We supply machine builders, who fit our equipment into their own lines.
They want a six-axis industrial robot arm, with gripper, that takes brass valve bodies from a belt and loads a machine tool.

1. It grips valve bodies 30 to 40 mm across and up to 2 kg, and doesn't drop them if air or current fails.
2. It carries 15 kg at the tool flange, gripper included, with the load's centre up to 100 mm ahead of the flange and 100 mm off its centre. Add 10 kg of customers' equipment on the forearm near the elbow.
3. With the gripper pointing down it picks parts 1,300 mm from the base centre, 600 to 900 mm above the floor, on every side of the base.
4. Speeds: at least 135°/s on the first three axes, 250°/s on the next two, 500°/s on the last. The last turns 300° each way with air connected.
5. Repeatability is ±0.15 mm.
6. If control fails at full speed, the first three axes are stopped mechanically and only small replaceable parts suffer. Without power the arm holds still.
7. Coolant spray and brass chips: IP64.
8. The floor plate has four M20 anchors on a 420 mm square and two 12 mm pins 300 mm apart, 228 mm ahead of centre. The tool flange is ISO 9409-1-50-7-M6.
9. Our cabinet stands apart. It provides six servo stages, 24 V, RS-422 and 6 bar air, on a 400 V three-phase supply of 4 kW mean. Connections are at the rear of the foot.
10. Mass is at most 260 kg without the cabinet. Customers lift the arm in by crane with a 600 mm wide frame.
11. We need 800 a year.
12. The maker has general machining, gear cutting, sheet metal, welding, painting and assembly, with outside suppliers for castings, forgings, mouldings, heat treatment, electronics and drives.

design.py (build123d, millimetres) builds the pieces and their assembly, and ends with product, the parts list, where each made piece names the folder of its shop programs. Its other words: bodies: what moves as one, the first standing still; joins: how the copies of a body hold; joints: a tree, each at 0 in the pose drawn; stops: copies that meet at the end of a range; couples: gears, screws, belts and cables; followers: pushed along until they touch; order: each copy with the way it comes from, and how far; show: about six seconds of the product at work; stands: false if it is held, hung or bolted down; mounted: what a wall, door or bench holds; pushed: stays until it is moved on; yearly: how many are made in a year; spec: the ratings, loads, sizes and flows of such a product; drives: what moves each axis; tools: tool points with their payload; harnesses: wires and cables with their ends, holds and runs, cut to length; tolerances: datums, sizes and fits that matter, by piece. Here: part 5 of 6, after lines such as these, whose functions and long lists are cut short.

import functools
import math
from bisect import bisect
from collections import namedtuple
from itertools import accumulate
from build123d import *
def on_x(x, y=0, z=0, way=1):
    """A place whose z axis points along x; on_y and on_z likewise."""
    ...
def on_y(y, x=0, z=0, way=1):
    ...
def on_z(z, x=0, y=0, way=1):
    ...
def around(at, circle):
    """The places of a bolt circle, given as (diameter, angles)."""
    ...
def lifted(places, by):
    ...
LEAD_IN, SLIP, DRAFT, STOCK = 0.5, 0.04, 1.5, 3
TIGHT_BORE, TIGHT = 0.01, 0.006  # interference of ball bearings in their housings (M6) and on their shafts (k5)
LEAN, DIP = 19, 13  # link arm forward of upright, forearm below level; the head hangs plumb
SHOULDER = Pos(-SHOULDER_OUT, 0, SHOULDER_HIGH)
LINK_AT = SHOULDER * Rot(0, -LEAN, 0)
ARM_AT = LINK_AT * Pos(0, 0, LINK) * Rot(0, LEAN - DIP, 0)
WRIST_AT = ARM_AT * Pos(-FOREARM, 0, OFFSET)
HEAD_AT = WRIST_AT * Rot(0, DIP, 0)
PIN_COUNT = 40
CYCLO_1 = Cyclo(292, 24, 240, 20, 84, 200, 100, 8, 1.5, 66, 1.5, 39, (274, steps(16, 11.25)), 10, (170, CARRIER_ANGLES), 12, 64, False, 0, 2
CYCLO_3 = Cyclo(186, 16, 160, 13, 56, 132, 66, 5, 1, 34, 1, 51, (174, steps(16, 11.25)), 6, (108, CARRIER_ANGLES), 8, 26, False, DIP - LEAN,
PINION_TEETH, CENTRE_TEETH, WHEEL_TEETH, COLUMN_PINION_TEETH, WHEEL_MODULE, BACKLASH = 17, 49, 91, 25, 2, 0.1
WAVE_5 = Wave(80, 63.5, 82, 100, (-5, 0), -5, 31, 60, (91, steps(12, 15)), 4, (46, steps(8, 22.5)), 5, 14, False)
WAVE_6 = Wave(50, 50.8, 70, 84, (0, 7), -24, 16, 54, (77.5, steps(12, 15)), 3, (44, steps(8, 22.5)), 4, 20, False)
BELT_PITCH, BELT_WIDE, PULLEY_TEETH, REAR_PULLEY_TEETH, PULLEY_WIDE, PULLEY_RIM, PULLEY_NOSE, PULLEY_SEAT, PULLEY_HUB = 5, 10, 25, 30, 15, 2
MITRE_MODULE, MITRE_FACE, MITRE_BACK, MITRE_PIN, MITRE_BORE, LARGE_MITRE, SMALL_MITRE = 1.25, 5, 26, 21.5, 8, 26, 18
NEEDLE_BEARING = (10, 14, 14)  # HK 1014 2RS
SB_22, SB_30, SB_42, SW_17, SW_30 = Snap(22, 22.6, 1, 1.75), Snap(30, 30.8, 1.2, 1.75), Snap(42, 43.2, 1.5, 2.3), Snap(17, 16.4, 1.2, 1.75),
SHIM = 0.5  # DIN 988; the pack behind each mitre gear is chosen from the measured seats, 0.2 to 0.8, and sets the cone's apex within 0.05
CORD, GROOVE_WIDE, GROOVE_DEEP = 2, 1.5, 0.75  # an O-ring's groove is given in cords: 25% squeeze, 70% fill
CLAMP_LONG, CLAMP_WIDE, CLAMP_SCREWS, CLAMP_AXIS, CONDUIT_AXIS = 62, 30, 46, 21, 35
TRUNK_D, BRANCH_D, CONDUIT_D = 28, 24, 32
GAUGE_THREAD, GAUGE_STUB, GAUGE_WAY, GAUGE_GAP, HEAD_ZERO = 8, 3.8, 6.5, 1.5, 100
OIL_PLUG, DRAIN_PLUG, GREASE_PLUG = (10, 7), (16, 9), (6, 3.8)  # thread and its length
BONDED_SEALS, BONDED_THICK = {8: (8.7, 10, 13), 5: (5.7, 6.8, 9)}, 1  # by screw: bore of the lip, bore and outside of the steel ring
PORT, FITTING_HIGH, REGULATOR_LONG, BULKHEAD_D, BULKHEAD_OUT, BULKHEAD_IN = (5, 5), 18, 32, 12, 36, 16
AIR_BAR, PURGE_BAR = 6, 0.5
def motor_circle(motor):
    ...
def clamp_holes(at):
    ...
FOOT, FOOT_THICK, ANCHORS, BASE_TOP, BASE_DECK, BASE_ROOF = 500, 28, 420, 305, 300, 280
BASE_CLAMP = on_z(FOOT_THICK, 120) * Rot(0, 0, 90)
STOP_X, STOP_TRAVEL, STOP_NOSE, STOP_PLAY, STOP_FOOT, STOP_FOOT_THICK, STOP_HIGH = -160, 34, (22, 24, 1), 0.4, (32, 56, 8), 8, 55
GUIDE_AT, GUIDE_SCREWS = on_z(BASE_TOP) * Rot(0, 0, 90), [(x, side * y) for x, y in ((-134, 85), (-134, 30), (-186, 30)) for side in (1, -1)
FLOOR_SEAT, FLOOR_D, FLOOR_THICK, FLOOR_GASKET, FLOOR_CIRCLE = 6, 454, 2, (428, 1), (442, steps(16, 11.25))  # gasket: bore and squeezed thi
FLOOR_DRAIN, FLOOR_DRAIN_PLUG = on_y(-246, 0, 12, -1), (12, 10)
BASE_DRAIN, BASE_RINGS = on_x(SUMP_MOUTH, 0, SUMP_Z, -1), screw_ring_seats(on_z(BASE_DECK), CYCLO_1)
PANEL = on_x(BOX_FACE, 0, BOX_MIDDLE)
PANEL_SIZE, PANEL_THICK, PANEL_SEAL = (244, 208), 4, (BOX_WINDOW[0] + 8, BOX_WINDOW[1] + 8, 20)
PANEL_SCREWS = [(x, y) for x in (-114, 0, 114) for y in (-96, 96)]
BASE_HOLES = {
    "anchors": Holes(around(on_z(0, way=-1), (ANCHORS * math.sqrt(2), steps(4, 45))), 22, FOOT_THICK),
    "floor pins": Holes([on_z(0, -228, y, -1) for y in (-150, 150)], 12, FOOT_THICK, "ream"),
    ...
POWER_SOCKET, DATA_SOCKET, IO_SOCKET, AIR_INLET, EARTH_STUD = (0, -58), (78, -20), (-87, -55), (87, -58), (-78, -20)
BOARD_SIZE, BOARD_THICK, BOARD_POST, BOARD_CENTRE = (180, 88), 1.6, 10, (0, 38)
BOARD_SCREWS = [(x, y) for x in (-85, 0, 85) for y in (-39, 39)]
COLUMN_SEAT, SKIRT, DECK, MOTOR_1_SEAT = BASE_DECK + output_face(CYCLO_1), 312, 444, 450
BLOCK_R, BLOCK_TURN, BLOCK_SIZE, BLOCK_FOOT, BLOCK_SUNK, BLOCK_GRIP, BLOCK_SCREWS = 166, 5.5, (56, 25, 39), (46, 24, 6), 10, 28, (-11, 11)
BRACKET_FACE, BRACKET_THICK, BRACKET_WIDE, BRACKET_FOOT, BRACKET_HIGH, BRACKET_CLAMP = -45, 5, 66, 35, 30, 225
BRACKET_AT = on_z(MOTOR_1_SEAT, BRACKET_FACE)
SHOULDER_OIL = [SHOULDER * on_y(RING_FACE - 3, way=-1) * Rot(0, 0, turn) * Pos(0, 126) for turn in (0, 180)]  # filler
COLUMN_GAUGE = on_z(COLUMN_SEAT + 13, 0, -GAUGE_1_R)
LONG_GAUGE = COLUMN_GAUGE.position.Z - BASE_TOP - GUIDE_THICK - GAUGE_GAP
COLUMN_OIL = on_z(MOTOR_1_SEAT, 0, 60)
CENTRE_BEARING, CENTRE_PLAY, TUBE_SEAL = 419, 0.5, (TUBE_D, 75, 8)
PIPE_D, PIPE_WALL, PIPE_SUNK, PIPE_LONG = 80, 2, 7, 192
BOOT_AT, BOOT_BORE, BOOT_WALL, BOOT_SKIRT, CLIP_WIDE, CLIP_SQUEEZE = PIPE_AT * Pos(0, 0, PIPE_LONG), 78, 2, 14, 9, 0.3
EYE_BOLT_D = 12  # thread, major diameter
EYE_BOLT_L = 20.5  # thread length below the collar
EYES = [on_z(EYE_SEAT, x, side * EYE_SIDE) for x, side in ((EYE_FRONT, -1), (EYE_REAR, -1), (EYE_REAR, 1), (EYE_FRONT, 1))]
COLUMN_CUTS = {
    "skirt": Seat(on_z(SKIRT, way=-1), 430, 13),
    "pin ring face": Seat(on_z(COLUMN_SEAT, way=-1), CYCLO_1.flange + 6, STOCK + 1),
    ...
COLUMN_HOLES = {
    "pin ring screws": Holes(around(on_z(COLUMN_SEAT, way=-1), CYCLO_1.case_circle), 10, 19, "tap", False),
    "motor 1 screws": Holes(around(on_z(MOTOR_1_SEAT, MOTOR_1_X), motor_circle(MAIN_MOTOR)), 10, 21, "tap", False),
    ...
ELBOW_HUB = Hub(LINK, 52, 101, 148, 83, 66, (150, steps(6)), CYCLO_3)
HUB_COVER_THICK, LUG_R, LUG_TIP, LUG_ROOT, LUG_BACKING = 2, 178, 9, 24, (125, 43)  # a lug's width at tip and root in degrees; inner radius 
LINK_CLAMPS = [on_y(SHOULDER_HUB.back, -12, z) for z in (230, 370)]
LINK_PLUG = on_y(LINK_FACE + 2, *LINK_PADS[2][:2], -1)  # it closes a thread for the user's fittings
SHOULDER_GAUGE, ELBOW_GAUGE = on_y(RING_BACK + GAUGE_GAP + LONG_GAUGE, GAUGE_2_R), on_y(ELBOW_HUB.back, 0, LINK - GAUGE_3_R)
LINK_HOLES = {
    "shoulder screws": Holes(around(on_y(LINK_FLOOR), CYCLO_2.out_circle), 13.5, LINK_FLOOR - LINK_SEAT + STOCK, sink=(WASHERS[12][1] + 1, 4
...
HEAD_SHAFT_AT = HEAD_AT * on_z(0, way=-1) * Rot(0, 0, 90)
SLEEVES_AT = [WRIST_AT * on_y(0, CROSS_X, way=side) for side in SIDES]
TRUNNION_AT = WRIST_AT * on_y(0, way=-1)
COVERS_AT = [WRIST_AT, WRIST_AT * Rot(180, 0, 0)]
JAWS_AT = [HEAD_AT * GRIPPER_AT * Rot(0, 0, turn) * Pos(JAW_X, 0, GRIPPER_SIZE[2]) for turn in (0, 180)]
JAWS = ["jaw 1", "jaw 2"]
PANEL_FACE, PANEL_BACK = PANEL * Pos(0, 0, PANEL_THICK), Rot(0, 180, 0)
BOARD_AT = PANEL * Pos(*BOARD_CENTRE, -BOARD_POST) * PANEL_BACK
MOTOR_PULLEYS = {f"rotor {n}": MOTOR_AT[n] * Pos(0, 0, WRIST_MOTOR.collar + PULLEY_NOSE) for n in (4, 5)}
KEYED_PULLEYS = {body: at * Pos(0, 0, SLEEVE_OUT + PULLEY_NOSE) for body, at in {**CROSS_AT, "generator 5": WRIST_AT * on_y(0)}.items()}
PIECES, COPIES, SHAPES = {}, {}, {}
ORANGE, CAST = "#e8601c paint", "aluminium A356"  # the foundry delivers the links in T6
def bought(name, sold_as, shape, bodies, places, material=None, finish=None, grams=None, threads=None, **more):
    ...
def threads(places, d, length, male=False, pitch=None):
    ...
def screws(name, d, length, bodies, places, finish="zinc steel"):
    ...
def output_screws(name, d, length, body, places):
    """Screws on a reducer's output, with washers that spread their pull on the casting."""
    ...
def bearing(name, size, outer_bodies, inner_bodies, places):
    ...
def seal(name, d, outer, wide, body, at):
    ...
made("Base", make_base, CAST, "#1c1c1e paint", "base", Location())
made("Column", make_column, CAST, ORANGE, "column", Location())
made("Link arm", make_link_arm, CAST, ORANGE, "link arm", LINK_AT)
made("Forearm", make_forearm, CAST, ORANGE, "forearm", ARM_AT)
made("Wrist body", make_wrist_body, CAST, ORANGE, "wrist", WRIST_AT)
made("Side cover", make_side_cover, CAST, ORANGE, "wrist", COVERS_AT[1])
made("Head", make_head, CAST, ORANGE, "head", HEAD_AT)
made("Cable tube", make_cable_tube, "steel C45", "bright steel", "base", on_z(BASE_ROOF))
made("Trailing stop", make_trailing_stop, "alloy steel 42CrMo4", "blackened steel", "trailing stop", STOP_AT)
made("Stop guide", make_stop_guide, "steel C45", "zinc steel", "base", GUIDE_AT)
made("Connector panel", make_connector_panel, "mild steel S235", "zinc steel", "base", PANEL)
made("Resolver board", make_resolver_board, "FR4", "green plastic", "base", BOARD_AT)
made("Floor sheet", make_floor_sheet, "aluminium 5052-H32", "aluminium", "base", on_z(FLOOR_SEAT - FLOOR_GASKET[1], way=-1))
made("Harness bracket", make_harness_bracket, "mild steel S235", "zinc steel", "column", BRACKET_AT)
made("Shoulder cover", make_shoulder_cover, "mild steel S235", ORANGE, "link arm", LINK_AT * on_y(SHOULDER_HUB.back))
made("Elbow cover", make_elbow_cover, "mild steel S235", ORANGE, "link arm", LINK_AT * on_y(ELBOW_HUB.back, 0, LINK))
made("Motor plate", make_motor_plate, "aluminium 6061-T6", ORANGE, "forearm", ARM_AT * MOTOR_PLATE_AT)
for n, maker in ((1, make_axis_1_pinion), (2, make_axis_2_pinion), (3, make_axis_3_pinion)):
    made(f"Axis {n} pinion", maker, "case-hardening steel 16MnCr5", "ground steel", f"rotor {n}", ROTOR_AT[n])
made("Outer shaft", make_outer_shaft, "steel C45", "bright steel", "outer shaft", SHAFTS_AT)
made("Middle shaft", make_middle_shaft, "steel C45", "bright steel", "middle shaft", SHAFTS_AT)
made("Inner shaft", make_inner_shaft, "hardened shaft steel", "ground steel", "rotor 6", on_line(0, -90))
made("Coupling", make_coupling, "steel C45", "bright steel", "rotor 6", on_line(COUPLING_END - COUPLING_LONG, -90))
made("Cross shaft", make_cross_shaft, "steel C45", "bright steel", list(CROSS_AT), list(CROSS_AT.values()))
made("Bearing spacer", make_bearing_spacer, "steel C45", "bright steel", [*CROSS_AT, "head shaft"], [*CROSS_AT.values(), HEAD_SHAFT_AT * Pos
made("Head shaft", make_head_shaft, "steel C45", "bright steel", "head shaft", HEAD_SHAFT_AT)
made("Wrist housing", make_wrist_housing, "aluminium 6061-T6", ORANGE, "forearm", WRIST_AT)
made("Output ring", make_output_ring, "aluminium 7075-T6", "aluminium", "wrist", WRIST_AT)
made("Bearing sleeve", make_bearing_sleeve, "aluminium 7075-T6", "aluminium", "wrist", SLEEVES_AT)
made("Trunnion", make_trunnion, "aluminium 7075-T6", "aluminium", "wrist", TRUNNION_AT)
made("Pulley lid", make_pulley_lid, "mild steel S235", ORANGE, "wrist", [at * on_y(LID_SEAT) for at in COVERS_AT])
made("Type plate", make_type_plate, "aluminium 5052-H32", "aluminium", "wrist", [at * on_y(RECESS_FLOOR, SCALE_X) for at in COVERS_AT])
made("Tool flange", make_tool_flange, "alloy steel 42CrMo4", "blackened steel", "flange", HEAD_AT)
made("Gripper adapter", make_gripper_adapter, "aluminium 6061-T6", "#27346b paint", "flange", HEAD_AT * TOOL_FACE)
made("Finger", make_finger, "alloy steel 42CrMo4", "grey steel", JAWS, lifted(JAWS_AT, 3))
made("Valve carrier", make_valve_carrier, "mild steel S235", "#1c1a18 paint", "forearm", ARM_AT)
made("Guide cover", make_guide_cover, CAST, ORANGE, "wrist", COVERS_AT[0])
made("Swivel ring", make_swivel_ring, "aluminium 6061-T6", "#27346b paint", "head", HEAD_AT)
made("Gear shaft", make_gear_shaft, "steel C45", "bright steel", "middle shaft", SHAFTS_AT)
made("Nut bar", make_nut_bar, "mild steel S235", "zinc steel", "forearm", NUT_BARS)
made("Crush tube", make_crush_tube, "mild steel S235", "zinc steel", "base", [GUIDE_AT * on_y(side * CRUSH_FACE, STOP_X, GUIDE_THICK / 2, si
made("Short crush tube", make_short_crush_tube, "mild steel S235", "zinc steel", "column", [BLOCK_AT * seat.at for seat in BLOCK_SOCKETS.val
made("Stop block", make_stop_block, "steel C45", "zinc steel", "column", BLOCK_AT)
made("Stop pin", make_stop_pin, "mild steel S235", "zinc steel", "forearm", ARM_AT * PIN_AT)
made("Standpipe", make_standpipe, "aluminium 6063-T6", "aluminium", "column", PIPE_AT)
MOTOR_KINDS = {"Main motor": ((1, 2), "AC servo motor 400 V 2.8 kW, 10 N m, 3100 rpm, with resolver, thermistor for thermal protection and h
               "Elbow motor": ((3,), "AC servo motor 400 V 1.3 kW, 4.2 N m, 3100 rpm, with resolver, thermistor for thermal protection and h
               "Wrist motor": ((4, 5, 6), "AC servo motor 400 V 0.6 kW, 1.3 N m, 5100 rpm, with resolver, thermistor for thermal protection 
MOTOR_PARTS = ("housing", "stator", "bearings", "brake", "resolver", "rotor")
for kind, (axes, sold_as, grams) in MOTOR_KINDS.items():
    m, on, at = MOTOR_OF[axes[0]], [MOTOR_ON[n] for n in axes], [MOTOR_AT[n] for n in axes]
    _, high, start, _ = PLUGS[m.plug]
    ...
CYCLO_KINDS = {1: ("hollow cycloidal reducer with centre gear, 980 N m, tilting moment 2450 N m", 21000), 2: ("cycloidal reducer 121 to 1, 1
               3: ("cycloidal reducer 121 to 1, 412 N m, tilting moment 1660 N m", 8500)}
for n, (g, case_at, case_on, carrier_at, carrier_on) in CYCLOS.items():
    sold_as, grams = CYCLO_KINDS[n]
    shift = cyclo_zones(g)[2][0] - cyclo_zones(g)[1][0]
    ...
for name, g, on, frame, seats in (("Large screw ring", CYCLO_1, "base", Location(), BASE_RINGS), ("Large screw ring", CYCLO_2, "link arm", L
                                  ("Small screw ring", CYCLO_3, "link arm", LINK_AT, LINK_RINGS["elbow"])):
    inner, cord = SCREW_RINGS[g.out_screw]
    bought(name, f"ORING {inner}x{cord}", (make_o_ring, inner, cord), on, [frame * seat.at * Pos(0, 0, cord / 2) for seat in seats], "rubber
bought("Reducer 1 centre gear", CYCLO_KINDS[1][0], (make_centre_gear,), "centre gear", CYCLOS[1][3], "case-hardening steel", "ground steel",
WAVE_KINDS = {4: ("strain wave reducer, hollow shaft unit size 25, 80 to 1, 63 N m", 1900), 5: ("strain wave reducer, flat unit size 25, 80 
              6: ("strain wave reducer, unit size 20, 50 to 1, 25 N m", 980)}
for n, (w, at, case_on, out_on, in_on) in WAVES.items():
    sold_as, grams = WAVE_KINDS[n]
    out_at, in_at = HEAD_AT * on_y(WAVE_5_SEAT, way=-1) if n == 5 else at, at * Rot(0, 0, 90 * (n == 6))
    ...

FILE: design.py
PULLEY, PULLEY_SET = "timing pulley T5, {} teeth, 10 mm belt, {}, bore {} with keyway", opposite(PULLEY_HUB[0] / 2, MIDDLE_SET - MIDDLE_PULLEY)
for name, teeth, places, grams in (("Motor pulley", REAR_PULLEY_TEETH, MOTOR_PULLEYS, 63), ("Keyed pulley", PULLEY_TEETH, KEYED_PULLEYS, 42)):
    bought(name, PULLEY.format(teeth, "two flanges", 10), (make_pulley, teeth), list(places), list(places.values()), "aluminium", "aluminium", grams)
bought("Outer shaft pulley", PULLEY.format(REAR_PULLEY_TEETH, "no flanges", OUTER_SEAT), (make_shaft_pulley, OUTER_SEAT), "outer shaft", SHAFTS_AT * Pos(0, 0, OUTER_PULLEY), "steel", "bright steel", 112)
bought("Middle shaft pulley", PULLEY.format(REAR_PULLEY_TEETH, "no flanges", MIDDLE_SEAT), (make_shaft_pulley, MIDDLE_SEAT, PULLEY_SET), "middle shaft", SHAFTS_AT * Pos(0, 0, MIDDLE_PULLEY),
       "steel", "bright steel", 190, threads([PULLEY_SET], 4, 9))
for name, teeth, pulley, body, places in (("Rear belt", REAR_BELT_TEETH, REAR_PULLEY_TEETH, "forearm", [SHAFTS_AT * Pos(0, 0, x) for x in (OUTER_PULLEY, MIDDLE_PULLEY)]),
                                          ("Wrist belt", WRIST_BELT_TEETH, PULLEY_TEETH, "wrist", [WRIST_AT * on_y(side * (SLEEVE_OUT + PULLEY_NOSE), way=side) for side in SIDES])):
    bought(name, f"timing belt T5, 10 wide, endless, {teeth * BELT_PITCH} long, {teeth} teeth", (make_belt, teeth, pulley), body, places, "rubber", "black rubber", round(0.12 * teeth), flexible=True)
bought("Belt tensioner", f"tension roller {ROLLER_D} x 11, ball raced, on an eccentric for M6", (make_belt_tensioner,), "wrist", frames(WRIST_AT, TENSIONERS), "steel", "bright steel", 45)
bought("Needle bearing", "drawn cup needle bearing HK1014 2RS, {} x {} x {}".format(*NEEDLE_BEARING), (ring_part, band(NEEDLE_BEARING[0] + SLIP, NEEDLE_BEARING[1], 0, NEEDLE_BEARING[2])),
       "middle shaft", on_line(NEEDLE_SEAT), "bearing steel", "ground steel", 5)

MITRE = "hardened mitre gear, module 1.25, {} teeth, bore {}"
SMALL_MITRES = {"rotor 6": on_line(CROSS_X, 90, -1), "cross shaft 6": CROSS_AT["cross shaft 6"], "trunnion shaft": CROSS_AT["trunnion shaft"], "head shaft": HEAD_SHAFT_AT}
PINNED = {"cross shaft 5": CROSS_AT["cross shaft 5"], **SMALL_MITRES}
bought("Hollow mitre gear", MITRE.format(LARGE_MITRE, MIDDLE_SEAT) + " with keyway", (make_mitre_gear, LARGE_MITRE, MIDDLE_SEAT + 2 * TIGHT), "middle shaft", SHAFTS_AT * Pos(0, 0, CROSS_X),
       "case-hardening steel", "blackened steel", 30, threads([opposite(MIDDLE_SEAT / 2 + 4, MITRE_PIN)], 4, 4))
bought("Large mitre gear", MITRE.format(LARGE_MITRE, MITRE_BORE), (make_mitre_gear, LARGE_MITRE), "cross shaft 5", CROSS_AT["cross shaft 5"], "case-hardening steel", "blackened steel", 32)
bought("Small mitre gear", MITRE.format(SMALL_MITRE, MITRE_BORE), (make_mitre_gear, SMALL_MITRE), list(SMALL_MITRES), list(SMALL_MITRES.values()), "case-hardening steel", "blackened steel", 22)
bought("Gear pin", "coiled spring pin ISO 8750, 3 x 16", (ring_part, shaft_profile([(3, 0, 16)], 1.8)), list(PINNED), [at * radial(-8, MITRE_PIN) for at in PINNED.values()], "spring steel", "blackened steel")
KEYED = [*((body, at, CROSS_CUTS) for body, at in CROSS_AT.items()), ("head shaft", HEAD_SHAFT_AT, HEAD_SHAFT_CUTS), ("rotor 6", on_line(0, -90), INNER_CUTS),
         ("middle shaft", SHAFTS_AT, GEAR_SHAFT_CUTS), ("middle shaft", SHAFTS_AT, MIDDLE_CUTS), ("outer shaft", SHAFTS_AT, OUTER_CUTS)]
for body, at, cuts in KEYED:
    bought("Key", "parallel key DIN 6885 A 3 x 3 x 10", (make_key,), body, [at * cut.at for name, cut in cuts.items() if "key seat" in name], "steel C45", "bright steel")
bought("Set screw", "ISO4026 M4x5", (make_set_screw,), ["middle shaft"] * 2 + ["rotor 6"],
       [*(SHAFTS_AT * cuts["flat"].at * Pos(0, 0, 5) for cuts in (GEAR_SHAFT_CUTS, MIDDLE_CUTS)), on_line(COUPLING_END - COUPLING_LONG, -90) * COUPLING_SET * Pos(0, 0, 0.5)])
for name, inner, outer, on, at in (("Cross shim", 10, 16, list(CROSS_AT), lifted(CROSS_AT.values(), SLEEVE_IN - SHIM)), ("Nose shim", 16, 22, "wrist", on_line(INNER_SHAFT[0][1] - SHIM)),
                                   ("Gear shim", 17, 24, "middle shaft", on_line(MIDDLE_BEARING - SHIM)),
                                   ("Head shim", 22, 30, "head", [HEAD_SHAFT_AT * Pos(0, 0, z) for z in (MITRE_BACK - SHIM, HEAD_SPACER)])):
    bought(name, f"shim ring {inner} x {outer} x {SHIM}, steel, DIN 988", (ring_part, band(inner + 0.1, outer - 0.1, 0, SHIM)), on, at, "steel", "bright steel")

for name, ring, on, at in (("Bearing snap ring", SB_30, ["wrist", "head"], [WRIST_AT * RING_GROOVE.at, HEAD_AT * HEAD_CUTS["snap groove"].at]),
                           ("Cross snap ring", SB_22, "wrist", [at * SLEEVE_GROOVE.at for at in (*SLEEVES_AT, TRUNNION_AT)]),
                           ("Rear snap ring", SB_42, "forearm", ARM_AT * ARM_CUTS["snap groove"].at),
                           ("Outer snap ring", SW_30, "outer shaft", SHAFTS_AT * OUTER_TURNED["snap groove"].at),
                           ("Middle snap ring", SW_17, "middle shaft", SHAFTS_AT * MIDDLE_TURNED["snap groove"].at)):
    bought(name, f"circlip without lugs, snap ring {'SB' if ring.groove > ring.d else 'SW'} {ring.d} x {ring.thick}", (make_snap_ring, ring), on, at, "spring steel", "blackened steel", flexible=True)

bearing("Cross bearing", "6900", "wrist", [body for body in CROSS_AT for _ in SIDES], [at * Pos(0, 0, z) for at in CROSS_AT.values() for z in (SLEEVE_IN, SLEEVE_OUT - 6)])
bearing("Nose bearing", "608", "wrist", "rotor 6", on_line(INNER_SHAFT[0][1]))
bearing("Middle bearing", "6903", "wrist", "middle shaft", on_line(MIDDLE_BEARING))
bearing("Steady bearing", "6704", "outer shaft", "middle shaft", on_line(STEADY_BEARING))
bearing("Pulley bearing", "6803", "outer shaft", "middle shaft", on_line(MIDDLE_SHAFT[-1][1]))
bearing("Rear bearing", "6806", "forearm", "outer shaft", on_line(OUTER_SHAFT[-1][1]))
bearing("Trunnion bearing", "6810", "head", "wrist", TRUNNION_AT * Pos(0, 0, TRUNNION_BEARING))
bearing("Head bearing", "6200", "head", "head shaft", [HEAD_SHAFT_AT * Pos(0, 0, z) for z in HEAD_BEARINGS])
bearing("Centre bearing", "6814", "column", "centre gear", on_z(CENTRE_BEARING))
seal("Tube seal", *TUBE_SEAL, "column", COLUMN_CUTS["tube seal"].at)
seal("Shoulder seal", PINION_2.hub, 52, 7, "column", COLUMN_CUTS["pinion seal"].at)
seal("Elbow seal", PINION_3.hub, 40, 7, "forearm", ARM_AT * ARM_CUTS["pinion seal"].at)
seal("Flange seal", FLANGE_D, WAVE_6.flange + 1, 7, "head", HEAD_AT * on_z(HEAD_END + 7, way=-1))
seal("Barrel seal", *BARREL_SEAL, "forearm", on_line(HOUSING_FRONT + BARREL_SEAL[2], way=-1))
seal("Head seal", *HEAD_SEAL, "head", HEAD_AT * HEAD_CUTS["side seal"].at)
seal("Trunnion seal", *TRUNNION_SEAL, "head", HEAD_AT * on_y(TRUNNION_SEAL[2] - HEAD_HALF, way=-1))

bought("Buffer sleeve", f"polyurethane buffer sleeve {BUFFER_BORE} x {BUFFER_D} x {PIN_HIGH - PIN_SHOULDER}", (ring_part, band(BUFFER_BORE, BUFFER_D, PIN_SHOULDER, PIN_HIGH)), "forearm", ARM_AT * PIN_AT, "polyurethane", "black plastic", 8)
bought("Eye bolt", f"eye bolt DIN580 M{EYE_BOLT_D}, 340 kg, steel C15E, zinc-plated", (make_eye_bolt_bolt,), "column", [at * Rot(0, 0, 90) for at in EYES], "forged steel C15E", "zinc steel", 163,
       threads([Location()], EYE_BOLT_D, EYE_BOLT_L, True))
bought("Trunk boot", f"rubber reducing boot, {PIPE_D} to {TRUNK_D}", (make_trunk_boot,), "column", BOOT_AT, "rubber NBR", "black rubber", 25)
bought("Boot clip", f"worm-drive hose clamp DIN 3017, 70 to 90, band {CLIP_WIDE}, stainless", (make_boot_clip,), "column", BOOT_AT * Pos(0, 0, -BOOT_SKIRT / 2), "stainless steel 304", "stainless steel", 25)
bought("Head pad", "trapezoidal polyurethane buffer {} x {} x {}, 85 Shore A".format(*PAD_SIZE), (make_head_pad,), "wrist", WRIST_AT * HEAD_PAD, "polyurethane", "black plastic", 115)
for name, reach, on, at in (("Long gauge cartridge", LONG_GAUGE, ["column", "link arm"], [COLUMN_GAUGE, LINK_AT * SHOULDER_GAUGE]),
                            ("Elbow gauge cartridge", ELBOW_HUB.back - DRUM_BACK - GAUGE_GAP, "link arm", LINK_AT * ELBOW_GAUGE),
                            ("Short gauge cartridge", GAUGE_STUB, "forearm", WRIST_AT * HOUSING_PORTS[0]),
                            ("Gauge cartridge", CHEEK - HEAD_HALF - GAUGE_GAP, ["wrist", "head"], [WRIST_AT * WRIST_GAUGE, HEAD_AT * HEAD_GAUGE])):
    bought(name, f"zeroing gauge cartridge M8 with cap, reach {reach:g}", (make_gauge_cartridge, reach), on, at, "steel", "#f0803c paint", round(11 + reach / 4), threads([Location()], GAUGE_THREAD, GAUGE_STUB, True))
for name, size, finish, on, at in (("Oil plug", OIL_PLUG, "zinc steel", ["column"] * 3 + ["link arm"], [COLUMN_OIL, *SHOULDER_OIL, LINK_AT * LINK_PLUG]),
                                   ("Grease plug", GREASE_PLUG, ORANGE, ["forearm"] + ["wrist"] * 2 + ["head"] * 3,
                                    frames(WRIST_AT, [HOUSING_PORTS[1], *WRIST_GREASE]) + frames(HEAD_AT, [*HEAD_GREASE, HEAD_PLUG]))):
    bought(name, f"screw plug M{size[0]} with sealing collar", (make_screw_plug, *size), on, at, "steel", finish, size[0] - 3, threads([Location()], *size, True))
bought("Drain plug", "screw plug M16 without collar, thread coated with sealant", (make_drain_plug,), ["base", "forearm", "forearm"], lifted([BASE_DRAIN, *frames(ARM_AT, ELBOW_OIL)], -1.5),
       "steel", "zinc steel", 12, threads([Location()], *DRAIN_PLUG, True))
bought("Flange cap", "rubber-covered end cap 20 x 4", (ring_part, [(0, 0), (10, 0, 1), (10, -4), (8, -4), (8, -2), (0, -2)]), "flange", HEAD_AT * TOOL_FACE * Pos(0, 0, -6.5), "rubber NBR", "black rubber", 2)
bought("End cap", "rubber-covered end cap 50 x 5", (ring_part, [(0, 0), (CAP_D / 2, 0, 1), (CAP_D / 2, -CAP_THICK), (CAP_D / 2 - 2, -CAP_THICK), (CAP_D / 2 - 2, -2), (0, -2)]), "wrist",
       lifted(SLEEVES_AT, CAP_RIM), "rubber NBR", "black rubber", 14)
bought("Belt cap", "oval rubber plug 34 x 20", (make_belt_cap,), "forearm", ARM_AT * BELT_CAP_AT, "rubber NBR", "black rubber", 6)

UPPER_CLAMP = BRACKET_AT * COLUMN_CLAMP  # it holds the trunk on axis 1
BRANCH_CLAMPS = [*frames(LINK_AT, LINK_CLAMPS), ARM_AT * ARM_CLAMP, BRACKET_AT * WING_CLAMP]
for name, d, axis, on, at in (("Trunk clamp", TRUNK_D, CLAMP_AXIS, "base", BASE_CLAMP), ("Column clamp", TRUNK_D, -BRACKET_FACE, "column", UPPER_CLAMP),
                              ("Branch clamp", BRANCH_D, CLAMP_AXIS, ["link arm", "link arm", "forearm", "column"], BRANCH_CLAMPS),
                              ("Conduit clamp", CONDUIT_D, CONDUIT_AXIS, ["forearm"], [ARM_AT * CONDUIT_CLAMP])):
    bought(name, f"two-part hose clamp, bore {d}", (make_harness_clamp, d, axis), on, at, "PA6", "black plastic", 55)
for name, length, axis, on, at in (("Base clamp", 40, CLAMP_AXIS, ["base"], [BASE_CLAMP]), ("Column clamp", 70, -BRACKET_FACE, ["column"], [UPPER_CLAMP]), ("Wing clamp", 45, CLAMP_AXIS, ["column"], BRANCH_CLAMPS[3:]),
                                   ("Branch clamp", 40, CLAMP_AXIS, ["link arm", "link arm", "forearm"], BRANCH_CLAMPS[:3]), ("Conduit clamp", 60, CONDUIT_AXIS, ["forearm"], [ARM_AT * CONDUIT_CLAMP])):
    screws(f"{name} screw", 6, length, [body for body in on for _ in SIDES], [p for place in at for p in clamp_holes(place * Pos(0, 0, axis + 10))])
for name, sizes, on, frame, holes in (("Clamp nut", (6, 10, 5.2, 7), "column", BRACKET_AT, BRACKET_HOLES["clamp screws"]), ("Clamp nut", (6, 10, 5.2, 7), "forearm", ARM_AT, CARRIER_HOLES["clamp screws"]),
                                      ("Unit nut", (5, 8, 4.7, 6.2), "forearm", ARM_AT, CARRIER_HOLES["unit screws"])):
    bought(name, f"ISO7040 M{sizes[0]}", (make_lock_nut, *sizes), on, frames(frame, flipped(lifted(holes.places, -holes.depth))))

bought("Motor socket", "heavy-duty panel connector size 24 B with gasket, 64 contacts, 500 V 16 A, leading earth contact with a frame for earth cores and screens", (make_power_socket,), "base", PANEL_FACE * Pos(*POWER_SOCKET), "aluminium", "grey paint", 330)
for name, sold_as, d, out, hole, contacts, on, at in (
        ("Data socket", "M23 panel socket, 12 contacts, thread M20", 20, 22, 14, 12, ["base"], [PANEL_FACE * Pos(*DATA_SOCKET)]),
        ("Signal socket", "M12 panel socket, 8 contacts, thread M16", 16, 16, 10, 8, ["base"], [PANEL_FACE * Pos(*IO_SOCKET)]),
        ("Bulkhead fitting", "push-in bulkhead fitting, 6 mm tube, thread M12", BULKHEAD_D, BULKHEAD_OUT, 4, 0, ["base", "forearm"], [PANEL_FACE * Pos(*AIR_INLET), ARM_AT * PURGE_AT])):
    bought(name, sold_as, (make_panel_part, d, out, hole, contacts), on, at, "brass", "nickel", 2 * d, threads([Location()], d, BULKHEAD_IN, True, 1))
    bought(f"{name} nut", f"panel nut M{d}x1", (make_nut, d, d + 4, 4), on, flipped(lifted(at, -PANEL_THICK)), "brass", "nickel", 5, threads([on_z(4)], d, 4, pitch=1))
BOARD_POSTS = [BOARD_AT * Pos(*p, -BOARD_POST) for p in BOARD_SCREWS]
bought("Board post", "hexagon standoff M3 x 10, male and female", (make_board_post,), "base", BOARD_POSTS, "brass", "nickel", 2, threads([Location()], 3, 4, True) + threads([on_z(BOARD_POST)], 3, 7))
EARTH_AT = PANEL * Pos(*EARTH_STUD) * PANEL_BACK
screws("Earth stud", 8, 25, "base", EARTH_AT)
bought("Earth nut", "ISO4032 M8", (make_nut, 8, 13, 6.8), "base", [PANEL_FACE * Pos(*EARTH_STUD, z) for z in (0, 6.8)])  # the cell's earth lead goes between the two
bought("Panel seal", "O-ring cord 2 mm, nbr, joined endless", (make_panel_seal,), "base", PANEL * Pos(0, 0, (GROOVE_DEEP - 0.5) * CORD), "rubber NBR", "black rubber")
bought("Floor gasket", f"flat gasket {FLOOR_GASKET[0]} x {FLOOR_D} x 1.5, nbr, with 16 holes", (make_floor_gasket,), "base", on_z(FLOOR_SEAT, way=-1), "rubber NBR", "black rubber")
bought("Floor screw", "ISO7380 M4x10", (make_button_screw, 4, 10), "base", lifted(BASE_HOLES["floor screws"].places, FLOOR_GASKET[1] + FLOOR_THICK), finish="zinc steel")
bought("Breather drain plug", "breather drain plug M12 with sealing collar, IP64", (make_screw_plug, *FLOOR_DRAIN_PLUG), "base", FLOOR_DRAIN, "brass", "nickel", 12, threads([Location()], *FLOOR_DRAIN_PLUG, True))
bought("Tube O-ring", f"ORING {TUBE_GROOVE[0]:g}x{CORD}", (make_o_ring, TUBE_GROOVE[0], CORD), "base", on_z(BASE_ROOF + sum(TUBE_GROOVE[1:]) / 2), "rubber NBR", "black rubber")

GRIPPER, GRIPPER_PLACE = "pneumatic parallel gripper: double-acting cylinder, bore 40, 6 bar, rack synchronised, stroke 10 a jaw, ports in its back", HEAD_AT * GRIPPER_AT
bought("Gripper body", GRIPPER, (make_gripper_body,), "flange", GRIPPER_PLACE, "aluminium", "#27346b paint", 520)
bought("Gripper jaw", GRIPPER, (make_gripper_jaw,), JAWS, JAWS_AT, "hardened steel", "blackened steel", 100, threads([on_z(3, x) for x in JAW_SCREWS], 5, 9))
bought("Gripper pinion", GRIPPER, (make_gripper_pinion,), "jaw pinion", GRIPPER_PLACE * Pos(0, 0, GRIPPER_SIZE[2]), "hardened steel", "blackened steel", 4)
VALVE, HOLDING, MANIFOLD = "pneumatic solenoid valve 5/2 on a flange, 24 V DC, two coils of 2 W", "pneumatic pressure holding valve with elbows, 10 bar", "air manifold with pressure switch 24 V"
bought("Valve body", VALVE, (make_valve_body,), "forearm", ARM_AT * VALVE_AT, "aluminium", "#b9b2a0 paint", 150, threads(VALVE_BACK, *PORT))
bought("Valve coils", VALVE, (make_valve_coils,), "forearm", ARM_AT * VALVE_AT, "PA6", "black plastic", 160)
bought("Valve plugs", VALVE, (make_valve_plugs,), "forearm", ARM_AT * VALVE_AT, "PA6", "white plastic", 30)
bought("Holding valve", HOLDING, (make_holding_valve,), "forearm", ARM_AT * HOLDING_AT, "aluminium", "nickel", 890)
bought("Manifold", MANIFOLD, (make_manifold,), "forearm", ARM_AT * MANIFOLD_AT, "aluminium", "aluminium", 100, threads(MANIFOLD_PORTS, *PORT))
bought("Pressure switch", MANIFOLD, (make_pressure_switch,), "forearm", ARM_AT * MANIFOLD_AT, "brass", "#5a4a30 paint", 90)
REGULATOR_AT = ARM_AT * MANIFOLD_AT * MANIFOLD_PORTS[2]
bought("Purge regulator", f"in-line air pressure regulator M5, preset to {PURGE_BAR} bar, flow limited to 10 l/min", (make_purge_regulator,), "forearm", REGULATOR_AT, "aluminium", "aluminium", 16,
       threads([Location()], PORT[0], 4, True) + threads([on_z(REGULATOR_LONG)], *PORT))
FITTINGS = [*frames(HEAD_AT, SWIVEL_PORTS), *frames(ARM_AT * VALVE_AT, VALVE_BACK), *frames(ARM_AT * MANIFOLD_AT, MANIFOLD_PORTS[:2]), REGULATOR_AT * Pos(0, 0, REGULATOR_LONG)]
bought("Push-in fitting", "push-in fitting M5 for 6 mm tube", (make_fitting,), ["head"] * 3 + ["forearm"] * 6, FITTINGS, "brass", "nickel", 9, threads([Location()], PORT[0], 4, True))
bought("Plate pin", "ISO2338 5x16", (ring_part, shaft_profile([(5, 0, 16)])), "forearm", frames(ARM_AT, lifted(ARM_HOLES["plate pins"].places, -9)))
bought("Gripper pin", "ISO2338 5x12", (ring_part, shaft_profile([(5, 0, 12)])), "flange", [GRIPPER_PLACE * Pos(*p, -6.8) for p in GRIPPER_PINS])
bought("Torque pin", "ISO2338 5x24", (ring_part, shaft_profile([(5, 0, 24)])), "head", frames(HEAD_AT, lifted(HEAD_HOLES["torque pin"].places, -9)))
bought("Swivel O-ring", f"ORING 60x{CORD}", (make_o_ring, 60, CORD), "flange", [HEAD_AT * TOOL_FACE * Pos(0, 0, z) for z in NECK_GROOVES[::2]], "rubber NBR", "black rubber")
bought("Swivel bush", f"slit guide ring, bronze-filled PTFE, for rod {FLANGE_D} and groove {SWIVEL_BUSH[1]} x {SWIVEL_BUSH[2]}", (make_swivel_bush,), "head", [HEAD_AT * seat.at for seat in BUSH_SEATS.values()], "PTFE", "brown plastic", 5)
bought("Port O-ring", "ORING {}x{}".format(*PORT_RING), (make_o_ring, *PORT_RING), "flange", around(GRIPPER_PLACE * Pos(0, 0, (0.5 - GROOVE_DEEP) * PORT_RING[1]), AIR_CIRCLE), "rubber NBR", "black rubber")
bought("Hose guide", "hose guide ring, bore 38, on an M8 stud", (make_hose_guide,), "wrist", WRIST_AT * HOSE_GUIDE, "aluminium", "black paint", 70, threads([Location()], 8, 8, True))
bought("Flange pin", "ISO2338 6x16", (ring_part, shaft_profile([(6, 0, 16)])), "flange", frames(HEAD_AT, lifted(FLANGE_HOLES["tool pin"].places, -7)))

output_screws("Base carrier", 12, 40, "base", around(on_z(BASE_ROOF, way=-1), CYCLO_1.out_circle))
screws("Tube screw", 5, 20, "base", frames(on_z(BASE_ROOF), TUBE_HOLES["screws"].places))
screws("Guide screw", 8, 25, "base", frames(GUIDE_AT, GUIDE_HOLES["screws"].places))
screws("Panel screw", 5, 12, "base", [PANEL_FACE * Pos(*p) for p in PANEL_SCREWS])
screws("Socket screw", 4, 8, "base", frames(PANEL, lifted(PANEL_HOLES["socket screws"].places, 4)))
screws("Board screw", 3, 6, "base", lifted(BOARD_POSTS, BOARD_POST + BOARD_THICK))
screws("Column ring screw", 10, 40, "column", lifted(COLUMN_HOLES["pin ring screws"].places, CYCLO_1.thick))
screws("Shoulder ring screw", 8, 40, "column", COLUMN_HOLES["ring screws"].places, "blackened steel")
screws("Bracket screw with thread lock", 6, 16, "column", lifted(COLUMN_HOLES["bracket screws"].places, BRACKET_THICK))
output_screws("Shoulder carrier", 12, 40, "link arm", frames(LINK_AT, LINK_HOLES["shoulder screws"].places))
output_screws("Elbow carrier", 8, 35, "link arm", frames(LINK_AT, LINK_HOLES["elbow screws"].places))
screws("Hub cover screw", 5, 10, "link arm", frames(LINK_AT, lifted(LINK_HOLES["cover screws"].places, HUB_COVER_THICK)))
screws("Elbow ring screw", 6, 30, "forearm", frames(ARM_AT, lifted(ARM_HOLES["pin ring screws"].places, CYCLO_3.thick)))
screws("Wrist screw", 6, 65, "forearm", around(ARM_AT * BELL_FACE.at, BELL_CIRCLE), ORANGE)
screws("Plate screw", 5, 16, "forearm", frames(ARM_AT, lifted(ARM_HOLES["plate screws"].places, MOTOR_PLATE_THICK)))
for kind, length in (("Main motor", 30), ("Elbow motor", 25), ("Wrist motor", 25)):
    for n in MOTOR_KINDS[kind][0]:
        screws(f"{kind} screw", MOTOR_OF[n].screw, length, MOTOR_ON[n], around(MOTOR_AT[n] * on_z(-MOTOR_OF[n].thick, way=-1), motor_circle(MOTOR_OF[n])))
bought("Pinion washer", "extra large washer ISO 7094 M8, 9 x 28 x 3", (ring_part, band(9, 28, 0, 3)), "rotor 1", ROTOR_AT[1] * Pos(0, 0, PINION_1.end), "steel", "zinc steel")
screws("Axis 1 pinion screw with thread lock", 8, 20, "rotor 1", ROTOR_AT[1] * Pos(0, 0, PINION_1.end + 3))
for n, p, length in ((2, PINION_2, 75), (3, PINION_3, 95)):  # a bonded seal under each head keeps the gear oil out of the pinion's bore
    d, at = p.motor.end_screw, ROTOR_AT[n] * Pos(0, 0, p.end)
    sold_as = "bonded seal M{}, {} x {} x {}, nitrile".format(d, *BONDED_SEALS[d][::2], BONDED_THICK)
    bought(f"Axis {n} bonded seal ring", sold_as, (make_bonded_seal, *BONDED_SEALS[d], False), f"rotor {n}", at, "steel", "zinc steel")
    bought(f"Axis {n} bonded seal lip", sold_as, (make_bonded_seal, *BONDED_SEALS[d], True), f"rotor {n}", at, "rubber NBR", "black rubber")
    screws(f"Axis {n} pinion screw", d, length, f"rotor {n}", at * Pos(0, 0, BONDED_THICK))

SHAFT_ENDS = {**{body: at * Pos(0, 0, PULLEY_SEAT - PULLEY_NOSE + 0.2) for body, at in (MOTOR_PULLEYS | KEYED_PULLEYS).items()}, "head shaft": HEAD_SHAFT_AT * Pos(0, 0, GENERATOR_FACE)}
bought("Pulley washer", "large washer 4.3 x 15 x 1", (ring_part, band(4.3, 15, 0, 1)), list(SHAFT_ENDS), list(SHAFT_ENDS.values()), "steel", "zinc steel")
screws("Pulley screw", 4, 10, list(SHAFT_ENDS), lifted(SHAFT_ENDS.values(), 1))
screws("Buffer screw", 10, 45, "column", lifted(COLUMN_HOLES["block screws"].places, BLOCK_GRIP))
screws("Tensioner screw", 6, 20, "wrist", frames(WRIST_AT, lifted(TENSIONERS, ROLLER_HIGH)))
screws("Housing screw", 4, 25, "forearm", frames(WRIST_AT, HOUSING_HOLES["reducer screws"].places))
screws("Output screw", 4, 16, "wrist", frames(WRIST_AT, RING_HOLES["reducer screws"].places))
screws("Body screw", 5, 30, "wrist", around(on_line(RING_BACK_FACE), RING_CIRCLE))
screws("Cheek screw", 4, 10, "wrist", frames(WRIST_AT, lifted(WRIST_HOLES["flange screws"].places, -WAVE_5.rear)))
screws("Sleeve screw", 3, 10, "wrist", frames(WRIST_AT, lifted(WRIST_HOLES["sleeve screws"].places, SLEEVE_OUT - SLEEVE_SEAT)))
screws("Cover screw", 4, 12, "wrist", [at * p for at in COVERS_AT for p in COVER_HOLES["screws"].places], ORANGE)
bought("Lid screw", "ISO7380 M3x8", (make_button_screw, 3, 8), "wrist", [at * p for at in COVERS_AT for p in lifted(COVER_HOLES["lid screws"].places, LID_THICK)], finish=ORANGE)
bought("Type plate screw", "ISO7380 M3x8", (make_button_screw, 3, 8), "wrist", [at * p for at in COVERS_AT for p in lifted(COVER_HOLES["scale screws"].places, SCALE_SIZE[2])])
output_screws("Head", 5, 12, "head", frames(HEAD_AT, HEAD_HOLES["output screws"].places))
screws("Reducer 6 screw", 3, 16, "head", frames(HEAD_AT, lifted(HEAD_HOLES["reducer screws"].places, WAVE_6.flange_z[1])))
screws("Flange screw", 4, 16, "flange", frames(HEAD_AT, FLANGE_HOLES["reducer screws"].places))
screws("Adapter screw", 6, 45, "flange", frames(HEAD_AT * TOOL_FACE, ADAPTER_HOLES["flange screws"].places))
screws("Gripper screw", 5, 30, "flange", [GRIPPER_PLACE * Pos(*p, GRIPPER_GRIP) for p in GRIPPER_SCREWS])
screws("Finger screw", 5, 20, [jaw for jaw in JAWS for _ in JAW_SCREWS], [at * Pos(0, 0, 3) * p for at in JAWS_AT for p in FINGER_HOLES["screws"].places])
screws("Carrier screw with thread lock", 8, 16, "forearm", frames(ARM_AT, lifted(ARM_HOLES["carrier screws"].places, CARRIER_THICK)))
screws("Unit screw", 5, 20, "forearm", frames(ARM_AT, lifted(CARRIER_HOLES["unit screws"].places, 8)))
screws("Valve screw", 4, 25, "forearm", frames(ARM_AT, lifted(CARRIER_HOLES["valve screws"].places, VALVE_GRIP)))


# ================================================================ joints and drives
def named(piece, *numbers):
    return [f"{piece}-{k}" for k in numbers or range(1, len(COPIES[piece]) + 1)]


def place_of(copy):
    piece, number = copy.rsplit("-", 1)
    return COPIES[piece][int(number) - 1][1]


def point(at):
    return [round(v, 3) for v in at.position]


def heading(at, length=1):
    return [round(v * length, 6) for v in Plane(at).z_dir]


def hinge(name, on, moves, at, **more):
    return {"name": name, "type": "hinge", "on": on, "moves": moves, "at": point(at), "axis": heading(at), **more}


def spins(body, on, at):
    return hinge(body, on, body, at)


def couple(follows, drive, ratio, follower, driver, **more):
    return {"follows": follows, "drive": drive, **({"ratio": ratio} if ratio else {}), "between": [follower, driver], **more}


ELBOW_BENT, HEAD_BENT = DIP - LEAN + 90, 90 - DIP  # from the stretched arm, and from the straight wrist
JOINTS = [
    hinge("axis 1", "base", "column", on_z(COLUMN_SEAT), range=[-181, 181]),
    hinge("axis 2", "column", "link arm", SHOULDER * on_y(0), range=[LEAN - 115, LEAN + 55]),
    hinge("axis 3", "link arm", "forearm", ARM_AT * on_y(0), range=[ELBOW_BENT - 160, ELBOW_BENT + 120]),
    hinge("axis 4", "forearm", "wrist", on_line(WAVE_4_SEAT), range=[-350, 350]),
    hinge("axis 5", "wrist", "head", WRIST_AT * on_y(0), range=[HEAD_BENT - 135, HEAD_BENT + 135]),
    hinge("axis 6", "head", "flange", HEAD_AT * TOOL_FACE, range=[-350, 350]),
    *({"name": jaw, "type": "slide", "on": "flange", "moves": jaw, "at": point(at), "axis": heading(at * on_x(0, way=-1)), "range": [0, JAW_STROKE]} for jaw, at in zip(JAWS, JAWS_AT)),
    {"name": "trailing stop", "type": "slide", "on": "base", "moves": "trailing stop", "at": point(STOP_AT), "axis": heading(STOP_AT * on_y(0)), "range": [-STOP_TRAVEL, STOP_TRAVEL]},
    *(spins(f"rotor {n}", MOTOR_ON[n], MOTOR_AT[n]) for n in range(1, 6)),
    spins("centre gear", "base", CYCLOS[1][3]),
    spins("outer shaft", "forearm", on_line(OUTER_SHAFT[-1][1])),
    spins("middle shaft", "wrist", on_line(MIDDLE_BEARING)),
    spins("rotor 6", "wrist", on_line(INNER_SHAFT[0][1])),
    spins("cross shaft 5", "wrist", CROSS_AT["cross shaft 5"]),
    spins("cross shaft 6", "wrist", CROSS_AT["cross shaft 6"]),
    spins("generator 5", "wrist", WRIST_AT * on_y(WAVE_5_SEAT)),
    spins("trunnion shaft", "head", CROSS_AT["trunnion shaft"]),
    spins("head shaft", "head", HEAD_SHAFT_AT),
    spins("jaw pinion", "flange", GRIPPER_PLACE)]
COUPLES = []
for n, (g, _, _, carrier_at, carrier_on) in CYCLOS.items():
    output, cranks, discs = f"Reducer {n} {'carrier' if n == 2 else 'pin ring'}-1", named(f"Reducer {n} crank"), named(f"Reducer {n} cycloid disc")
    for k, side, crank, disc in zip("ab", SIDES, cranks, discs):
        JOINTS += [spins(f"crank {n}{k}", carrier_on, carrier_at * Pos(side * g.crank, 0)), spins(f"disc {n}{k}", f"crank {n}{k}", carrier_at * Pos(side * (g.crank + g.throw), 0))]
        COUPLES += [couple(f"disc {n}{k}", f"axis {n}", PIN_COUNT * (-1 if n == 3 else 1), disc, output, unit=True),
                    couple(f"crank {n}{k}", f"disc {n}{k}", -1, crank, disc, unit=True)]
    if n > 1:
        COUPLES.append(couple(f"rotor {n}", f"crank {n}a", -g.teeth / PINION_TEETH - 1 / PIN_COUNT, f"Axis {n} pinion-1", cranks[0]))
COUPLES += [
    couple("centre gear", "crank 1a", -CYCLO_1.teeth / CENTRE_TEETH, "Reducer 1 centre gear-1", "Reducer 1 crank-1", unit=True),
    couple("rotor 1", "centre gear", -WHEEL_TEETH / COLUMN_PINION_TEETH * (1 + CENTRE_TEETH / (CYCLO_1.teeth * PIN_COUNT)), "Axis 1 pinion-1", "Reducer 1 centre gear-1"),
    *(couple(shaft_body, f"axis {n}", -w.ratio, f"Reducer {n} wave generator-1", f"Reducer {n} flexspline-1", unit=True) for n, (w, _, _, _, shaft_body) in WAVES.items()),
    # A turn of axis 4 also turns motors 5 and 6, and one of axis 5 turns motor 6; each couple names its own axis only
    couple("rotor 4", "outer shaft", None, "Motor pulley-1", "Outer shaft pulley-1", belt="Rear belt-1"),
    couple("cross shaft 5", "generator 5", None, "Keyed pulley-1", "Keyed pulley-4", belt="Wrist belt-1"),
    couple("middle shaft", "cross shaft 5", -1, "Hollow mitre gear-1", "Large mitre gear-1"),
    couple("rotor 5", "middle shaft", None, "Motor pulley-2", "Middle shaft pulley-1", belt="Rear belt-2"),
    couple("trunnion shaft", "head shaft", -1, "Small mitre gear-3", "Small mitre gear-4"),
    couple("cross shaft 6", "trunnion shaft", None, "Keyed pulley-2", "Keyed pulley-3", belt="Wrist belt-2"),
    couple("rotor 6", "cross shaft 6", 1, "Small mitre gear-1", "Small mitre gear-2"),
    couple("jaw pinion", "jaw 1", math.degrees(2 / math.prod(JAW_PINION)), "Gripper pinion-1", "Gripper jaw-1", unit=True),
    couple("jaw 2", "jaw pinion", math.radians(math.prod(JAW_PINION) / 2), "Gripper jaw-2", "Gripper pinion-1", unit=True)]
MOTOR_COPY = {n: (kind, k + 1) for kind, (axes, _, _) in MOTOR_KINDS.items() for k, n in enumerate(axes)}
RATINGS = {1: (850, 1800, 152), 2: (1000, 2400, 152), 3: (400, 900, 152), 4: (63, 137, 284), 5: (63, 137, 293), 6: (25, 56, 604)}  # N m rated and peak, degrees a second
DRIVES = [{"joint": f"axis {n}", "by": [f"{kind} stator-{k}", f"{kind} rotor-{k}"], **dict(zip(("rated", "peak", "speed"), RATINGS[n])), "brake": True,
           **({"with": "axis 4"} if n > 4 else {})} for n, (kind, k) in MOTOR_COPY.items()]
DRIVES.append({"joint": "jaw 1", "by": ["Gripper body-1", "Gripper jaw-1"], "rated": 350, "peak": 370, "speed": 150})


def pressed(piece, *seats):
    return [[copy, seat, "press"] for copy, seat in zip(named(piece), seats)]


CROSS_SHAFTS, CARTRIDGES = named("Cross shaft"), ["Bearing sleeve-1", "Bearing sleeve-2", "Trunnion-1"]
JOINS = [
    *([copy, seat, "press"] for copy, seat in zip(named("Cross bearing outer ring")[::2], CARTRIDGES)), *pressed("Cross bearing inner ring", *(seat for seat in CROSS_SHAFTS for _ in SIDES)),
    *(join for name, outer, inner in (("Nose", "Wrist body", "Inner shaft"), ("Middle", "Output ring", "Gear shaft"), ("Pulley", "Outer shaft", "Middle shaft"))
      for join in pressed(f"{name} bearing outer ring", f"{outer}-1") + pressed(f"{name} bearing inner ring", f"{inner}-1")),
    *pressed("Trunnion bearing outer ring", "Head-1"), *pressed("Steady bearing inner ring", "Gear shaft-1"), *pressed("Centre bearing inner ring", "Reducer 1 centre gear-1"),
    *pressed("Rear bearing inner ring", "Outer shaft-1"), *pressed("Head bearing inner ring", "Head shaft-1", "Head shaft-1"), *pressed("Needle bearing", "Gear shaft-1"),
    *pressed("Gear pin", CROSS_SHAFTS[0], "Inner shaft-1", *CROSS_SHAFTS[1:], "Head shaft-1"),
    *pressed("Tube seal", "Column-1"), *pressed("Shoulder seal", "Column-1"), *pressed("Elbow seal", "Forearm-1"), *pressed("Flange seal", "Head-1"),
    *pressed("End cap", "Wrist body-1", "Wrist body-1"), *pressed("Belt cap", "Forearm-1"),
    *pressed("Plate pin", "Forearm-1", "Forearm-1"), *pressed("Gripper pin", "Gripper adapter-1", "Gripper adapter-1"), *pressed("Flange pin", "Tool flange-1"), *pressed("Torque pin", "Head-1"),
    *pressed("Barrel seal", "Wrist housing-1"), *pressed("Head seal", "Head-1"), *pressed("Trunnion seal", "Head-1"), *pressed("Flange cap", "Tool flange-1"),
    *pressed("Stop pin", "Forearm-1"), *([copy, seat, "glue"] for copy, seat in zip(named("Crush tube") + named("Short crush tube"), ["Stop guide-1"] * 2 + ["Stop block-1"] * 2)),
    ["Head pad-1", "Wrist body-1", "glue"], ["Buffer sleeve-1", "Stop pin-1", "glue"], ["Standpipe-1", "Column-1", "glue"],
    *pressed("Trunk boot", "Standpipe-1"), ["Boot clip-1", "Trunk boot-1", "clamp"]]


# ================================================================ order of assembly
# Every screw that turns with a shaft, and every screw in a through thread, goes in with thread lock, which seals it too.
# Motor flanges, motor plate, wrist joints and covers get flange sealant; a bead closes the gap behind each side cover.
# The screws on the reducers' outputs are drawn to 28 kN (M12), 14 kN (M8) and 7 kN (M5): 1.4 times what the peak torques ask, and 130 MPa at most under their washers.
# Lip seals, rubber caps, dowels and spring pins are drawn at their fitted size, without their oversize
def put(what, at=None, travel=0):
    """One step: the copies come against the z axis of a place, or along it if the travel is negative."""
    what = [what] if isinstance(what, str) else what
    return {"put": what, **({"from": heading(at, math.copysign(1, travel)), "travel": abs(travel)} if travel else {})}


def fit(piece, *numbers, travel=150, then=None):
    """Copies that come along their own axis; then: the move before that, where something stands in line."""
    what = named(piece, *numbers)
    return {"put": what, "path": [heading(place_of(what[0]), travel), then]} if then else put(what, place_of(what[0]), travel)


def group(name, *steps_in_turn):
    return {"group": name, "steps": list(steps_in_turn)}


def rings(name, number=1, travel=80):
    return put([f"{name} bearing {ring} ring-{number}" for ring in ("outer", "inner")], place_of(f"{name} bearing outer ring-{number}"), travel)


def reducer(n):
    return [copy for piece, entry in PIECES.items() if entry.get("bought") == {**CYCLO_KINDS, **WAVE_KINDS}[n][0] for copy in named(piece)]


def motor_steps(n, *fitted, travel=250, then=None):
    kind, k = MOTOR_COPY[n]
    unit = [*(f"{kind} {part}-{k}" for part in MOTOR_PARTS), *named(f"{kind} socket", 2 * k - 1, 2 * k)]
    way_in = {"put": [f"@motor {n}"], "path": [heading(MOTOR_AT[n], -40), then]} if then else put(f"@motor {n}", MOTOR_AT[n], -travel)
    return [group(f"motor {n}", put(unit), *fitted), way_in, fit(f"{kind} screw", *range(4 * k - 3, 4 * k + 1), travel=travel, then=then)]


def pinion_steps(n):
    return [fit(f"Axis {n} pinion"), put([f"Axis {n} bonded seal {part}-1" for part in ("ring", "lip")], ROTOR_AT[n], 20), fit(f"Axis {n} pinion screw")]


def pulley_steps(k):
    pulley = [*named("Motor pulley"), *named("Keyed pulley")][k - 1]
    return [put(pulley, place_of(pulley), 60), *(fit(piece, k, travel=60) for piece in ("Pulley washer", "Pulley screw"))]


def cartridge_steps(k, gear, pin):
    at = place_of(f"Cross shaft-{k}")
    return [group(f"cartridge {k}", put(CARTRIDGES[k - 1]), rings("Cross", 2 * k - 1, -40), fit("Cross snap ring", k, travel=40), fit("Cross shim", k, travel=-40), fit("Cross shaft", k, travel=-80),
                  fit("Bearing spacer", k), rings("Cross", 2 * k), put(gear, at, -40), fit("Gear pin", pin), fit("Key", k, travel=3, then=heading(at, 30))), put(f"@cartridge {k}", at, 120)]


def half(piece, side):
    """The copies on the far side (0) or the near side (1) of the wrist."""
    count = len(COPIES[piece]) // 2
    return fit(piece, *range(side * count + 1, (side + 1) * count + 1))


UP, FAR, REAR, ARM_UP = on_z(0), on_y(0), on_line(0), ARM_AT
WRIST_STEPS = [
    put("Wrist body-1"), fit("Head pad", travel=220), group("head", put("Head-1"), fit("Head seal")), put("@head", UP, -200),
    put(reducer(5), FAR, 100), half("Cheek screw", 0), fit("Head washer"), fit("Head screw"),
    group("head shaft", put("Head shaft-1"), rings("Head", 1, -60), rings("Head", 2), fit("Head shim", 1, travel=-40), fit("Small mitre gear", 4, travel=-40), fit("Gear pin", 5), fit("Bearing spacer", 4), fit("Key", 4)),
    put("@head shaft", UP, -180), fit("Head shim", 2), fit("Bearing snap ring", 2), put(reducer(6), UP, -100), fit("Reducer 6 screw"), fit("Pulley washer", 7), fit("Pulley screw", 7),
    fit("Flange seal"), put("Tool flange-1", UP, -40), fit("Flange screw"), fit("Flange cap"),
    rings("Trunnion"), fit("Trunnion seal"),  # each by a sleeve on its outer ring, through the cheek's bore
    *cartridge_steps(3, "Small mitre gear-3", 4), half("Cheek screw", 1),
    fit("Nose shim"), group("inner shaft", put("Inner shaft-1"), fit("Small mitre gear", 1), fit("Gear pin", 2), rings("Nose", travel=-40)), put("@inner shaft", REAR, 120),
    *cartridge_steps(1, "Large mitre gear-1", 1), *cartridge_steps(2, "Small mitre gear-2", 3), half("Sleeve screw", 0), half("Sleeve screw", 1),
    group("axis 4 gearing", put("Output ring-1"), rings("Middle", travel=-40), fit("Bearing snap ring", 1), put(reducer(4), REAR, 80), fit("Output screw"),
          group("gear shaft", put("Gear shaft-1"), fit("Needle bearing"), rings("Steady", travel=-100)), put("@gear shaft", REAR, 150), fit("Gear shim", travel=-40), fit("Key", 6, travel=2, then=heading(REAR, -30)),
          put("Hollow mitre gear-1", REAR, -40), fit("Set screw", 1)), put("@axis 4 gearing", REAR, 560), fit("Body screw"),
    group("barrel", put("Wrist housing-1"), fit("Barrel seal")), put("@barrel", REAR, 520), fit("Housing screw", travel=480),
    *(step for k in range(3, 7) for step in pulley_steps(k)),
    {"put": named("Wrist belt"), "in_place": "threaded"},  # each endless belt slides on together with its second pulley
    *(half(piece, side) for piece in ("Belt tensioner", "Tensioner screw") for side in (0, 1)),
    put("Guide cover-1", FAR, 80), put("Side cover-1", FAR, -80),
    *(half(piece, side) for piece in ("Cover screw", "Pulley lid", "Lid screw", "Type plate", "Type plate screw", "End cap") for side in (0, 1)),
    fit("Short gauge cartridge"), fit("Gauge cartridge", 1), fit("Gauge cartridge", 2), *(fit("Grease plug", k, travel=60) for k in range(1, 7))]
PANEL_STEPS = [put("Connector panel-1"), fit("Motor socket"), fit("Socket screw"),
               *(fit(piece + part, 1) for piece in ("Data socket", "Signal socket", "Bulkhead fitting") for part in ("", " nut")),
               fit("Earth stud"), fit("Earth nut", 1), fit("Earth nut", 2), fit("Board post"), fit("Resolver board"), fit("Board screw"), fit("Panel seal", travel=-60)]
ORDER = [
    put("Base-1"), group("tube", put("Cable tube-1"), fit("Tube O-ring", travel=170)), put("@tube", UP, -480), fit("Tube screw", travel=320), fit("Trailing stop"), fit("Stop guide"), fit("Guide screw"),
    put(named("Crush tube"), UP, 40), fit("Drain plug", 1), fit("Breather drain plug"),
    fit("Trunk clamp", 1, travel=60, then=[300, 0, 0]), fit("Base clamp screw", travel=60, then=[300, 0, 0]),
    group("column", put("Column-1"), fit("Tube seal", travel=400), fit("Shoulder seal"), fit("Eye bolt"),
          group("reducer 1", put(reducer(1)), rings("Centre")), put("@reducer 1", UP, -200), fit("Column ring screw"),
          group("stop", put("Stop block-1"), fit("Short crush tube", 1), fit("Short crush tube", 2)), put("@stop", FAR, 200), fit("Buffer screw")),
    fit("Large screw ring", *range(1, 13)), put("@column", UP, 250), fit("Base carrier washer", travel=340), fit("Base carrier screw", travel=340),
    fit("Standpipe", travel=400), fit("Trunk boot"), fit("Boot clip"),
    group("bracket", put("Harness bracket-1"), fit("Column clamp"), fit("Branch clamp", 4), fit("Column clamp screw"), fit("Wing clamp screw"), fit("Clamp nut", 1, 2, 3, 4)),
    put("@bracket", UP, 400), fit("Bracket screw with thread lock", travel=400),
    *motor_steps(1, fit("Axis 1 pinion"), fit("Pinion washer"), fit("Axis 1 pinion screw with thread lock"), travel=400),
    fit("Oil plug", 1, travel=400), fit("Oil plug", 2, 3), fit("Long gauge cartridge", 1),
    put(reducer(2), FAR, 280), fit("Shoulder ring screw"),
    group("link", put("Link arm-1"), fit("Large screw ring", *range(13, 25)), fit("Small screw ring")), put("@link", FAR, 250), fit("Shoulder carrier washer"), fit("Shoulder carrier screw"),
    *motor_steps(2, *pinion_steps(2)),
    group("forearm", put("Forearm-1"), fit("Elbow seal"), put(reducer(3), FAR, 120), fit("Elbow ring screw"), fit("Stop pin"), fit("Buffer sleeve"), fit("Plate pin"),
          fit("Drain plug", 2), fit("Drain plug", 3)),
    put("@forearm", FAR, -400), fit("Elbow carrier washer"), fit("Elbow carrier screw"), fit("Oil plug", 4), fit("Shoulder cover"), fit("Elbow cover"), fit("Hub cover screw"),
    fit("Long gauge cartridge", 2), fit("Elbow gauge cartridge"),
    *motor_steps(3, *pinion_steps(3)),
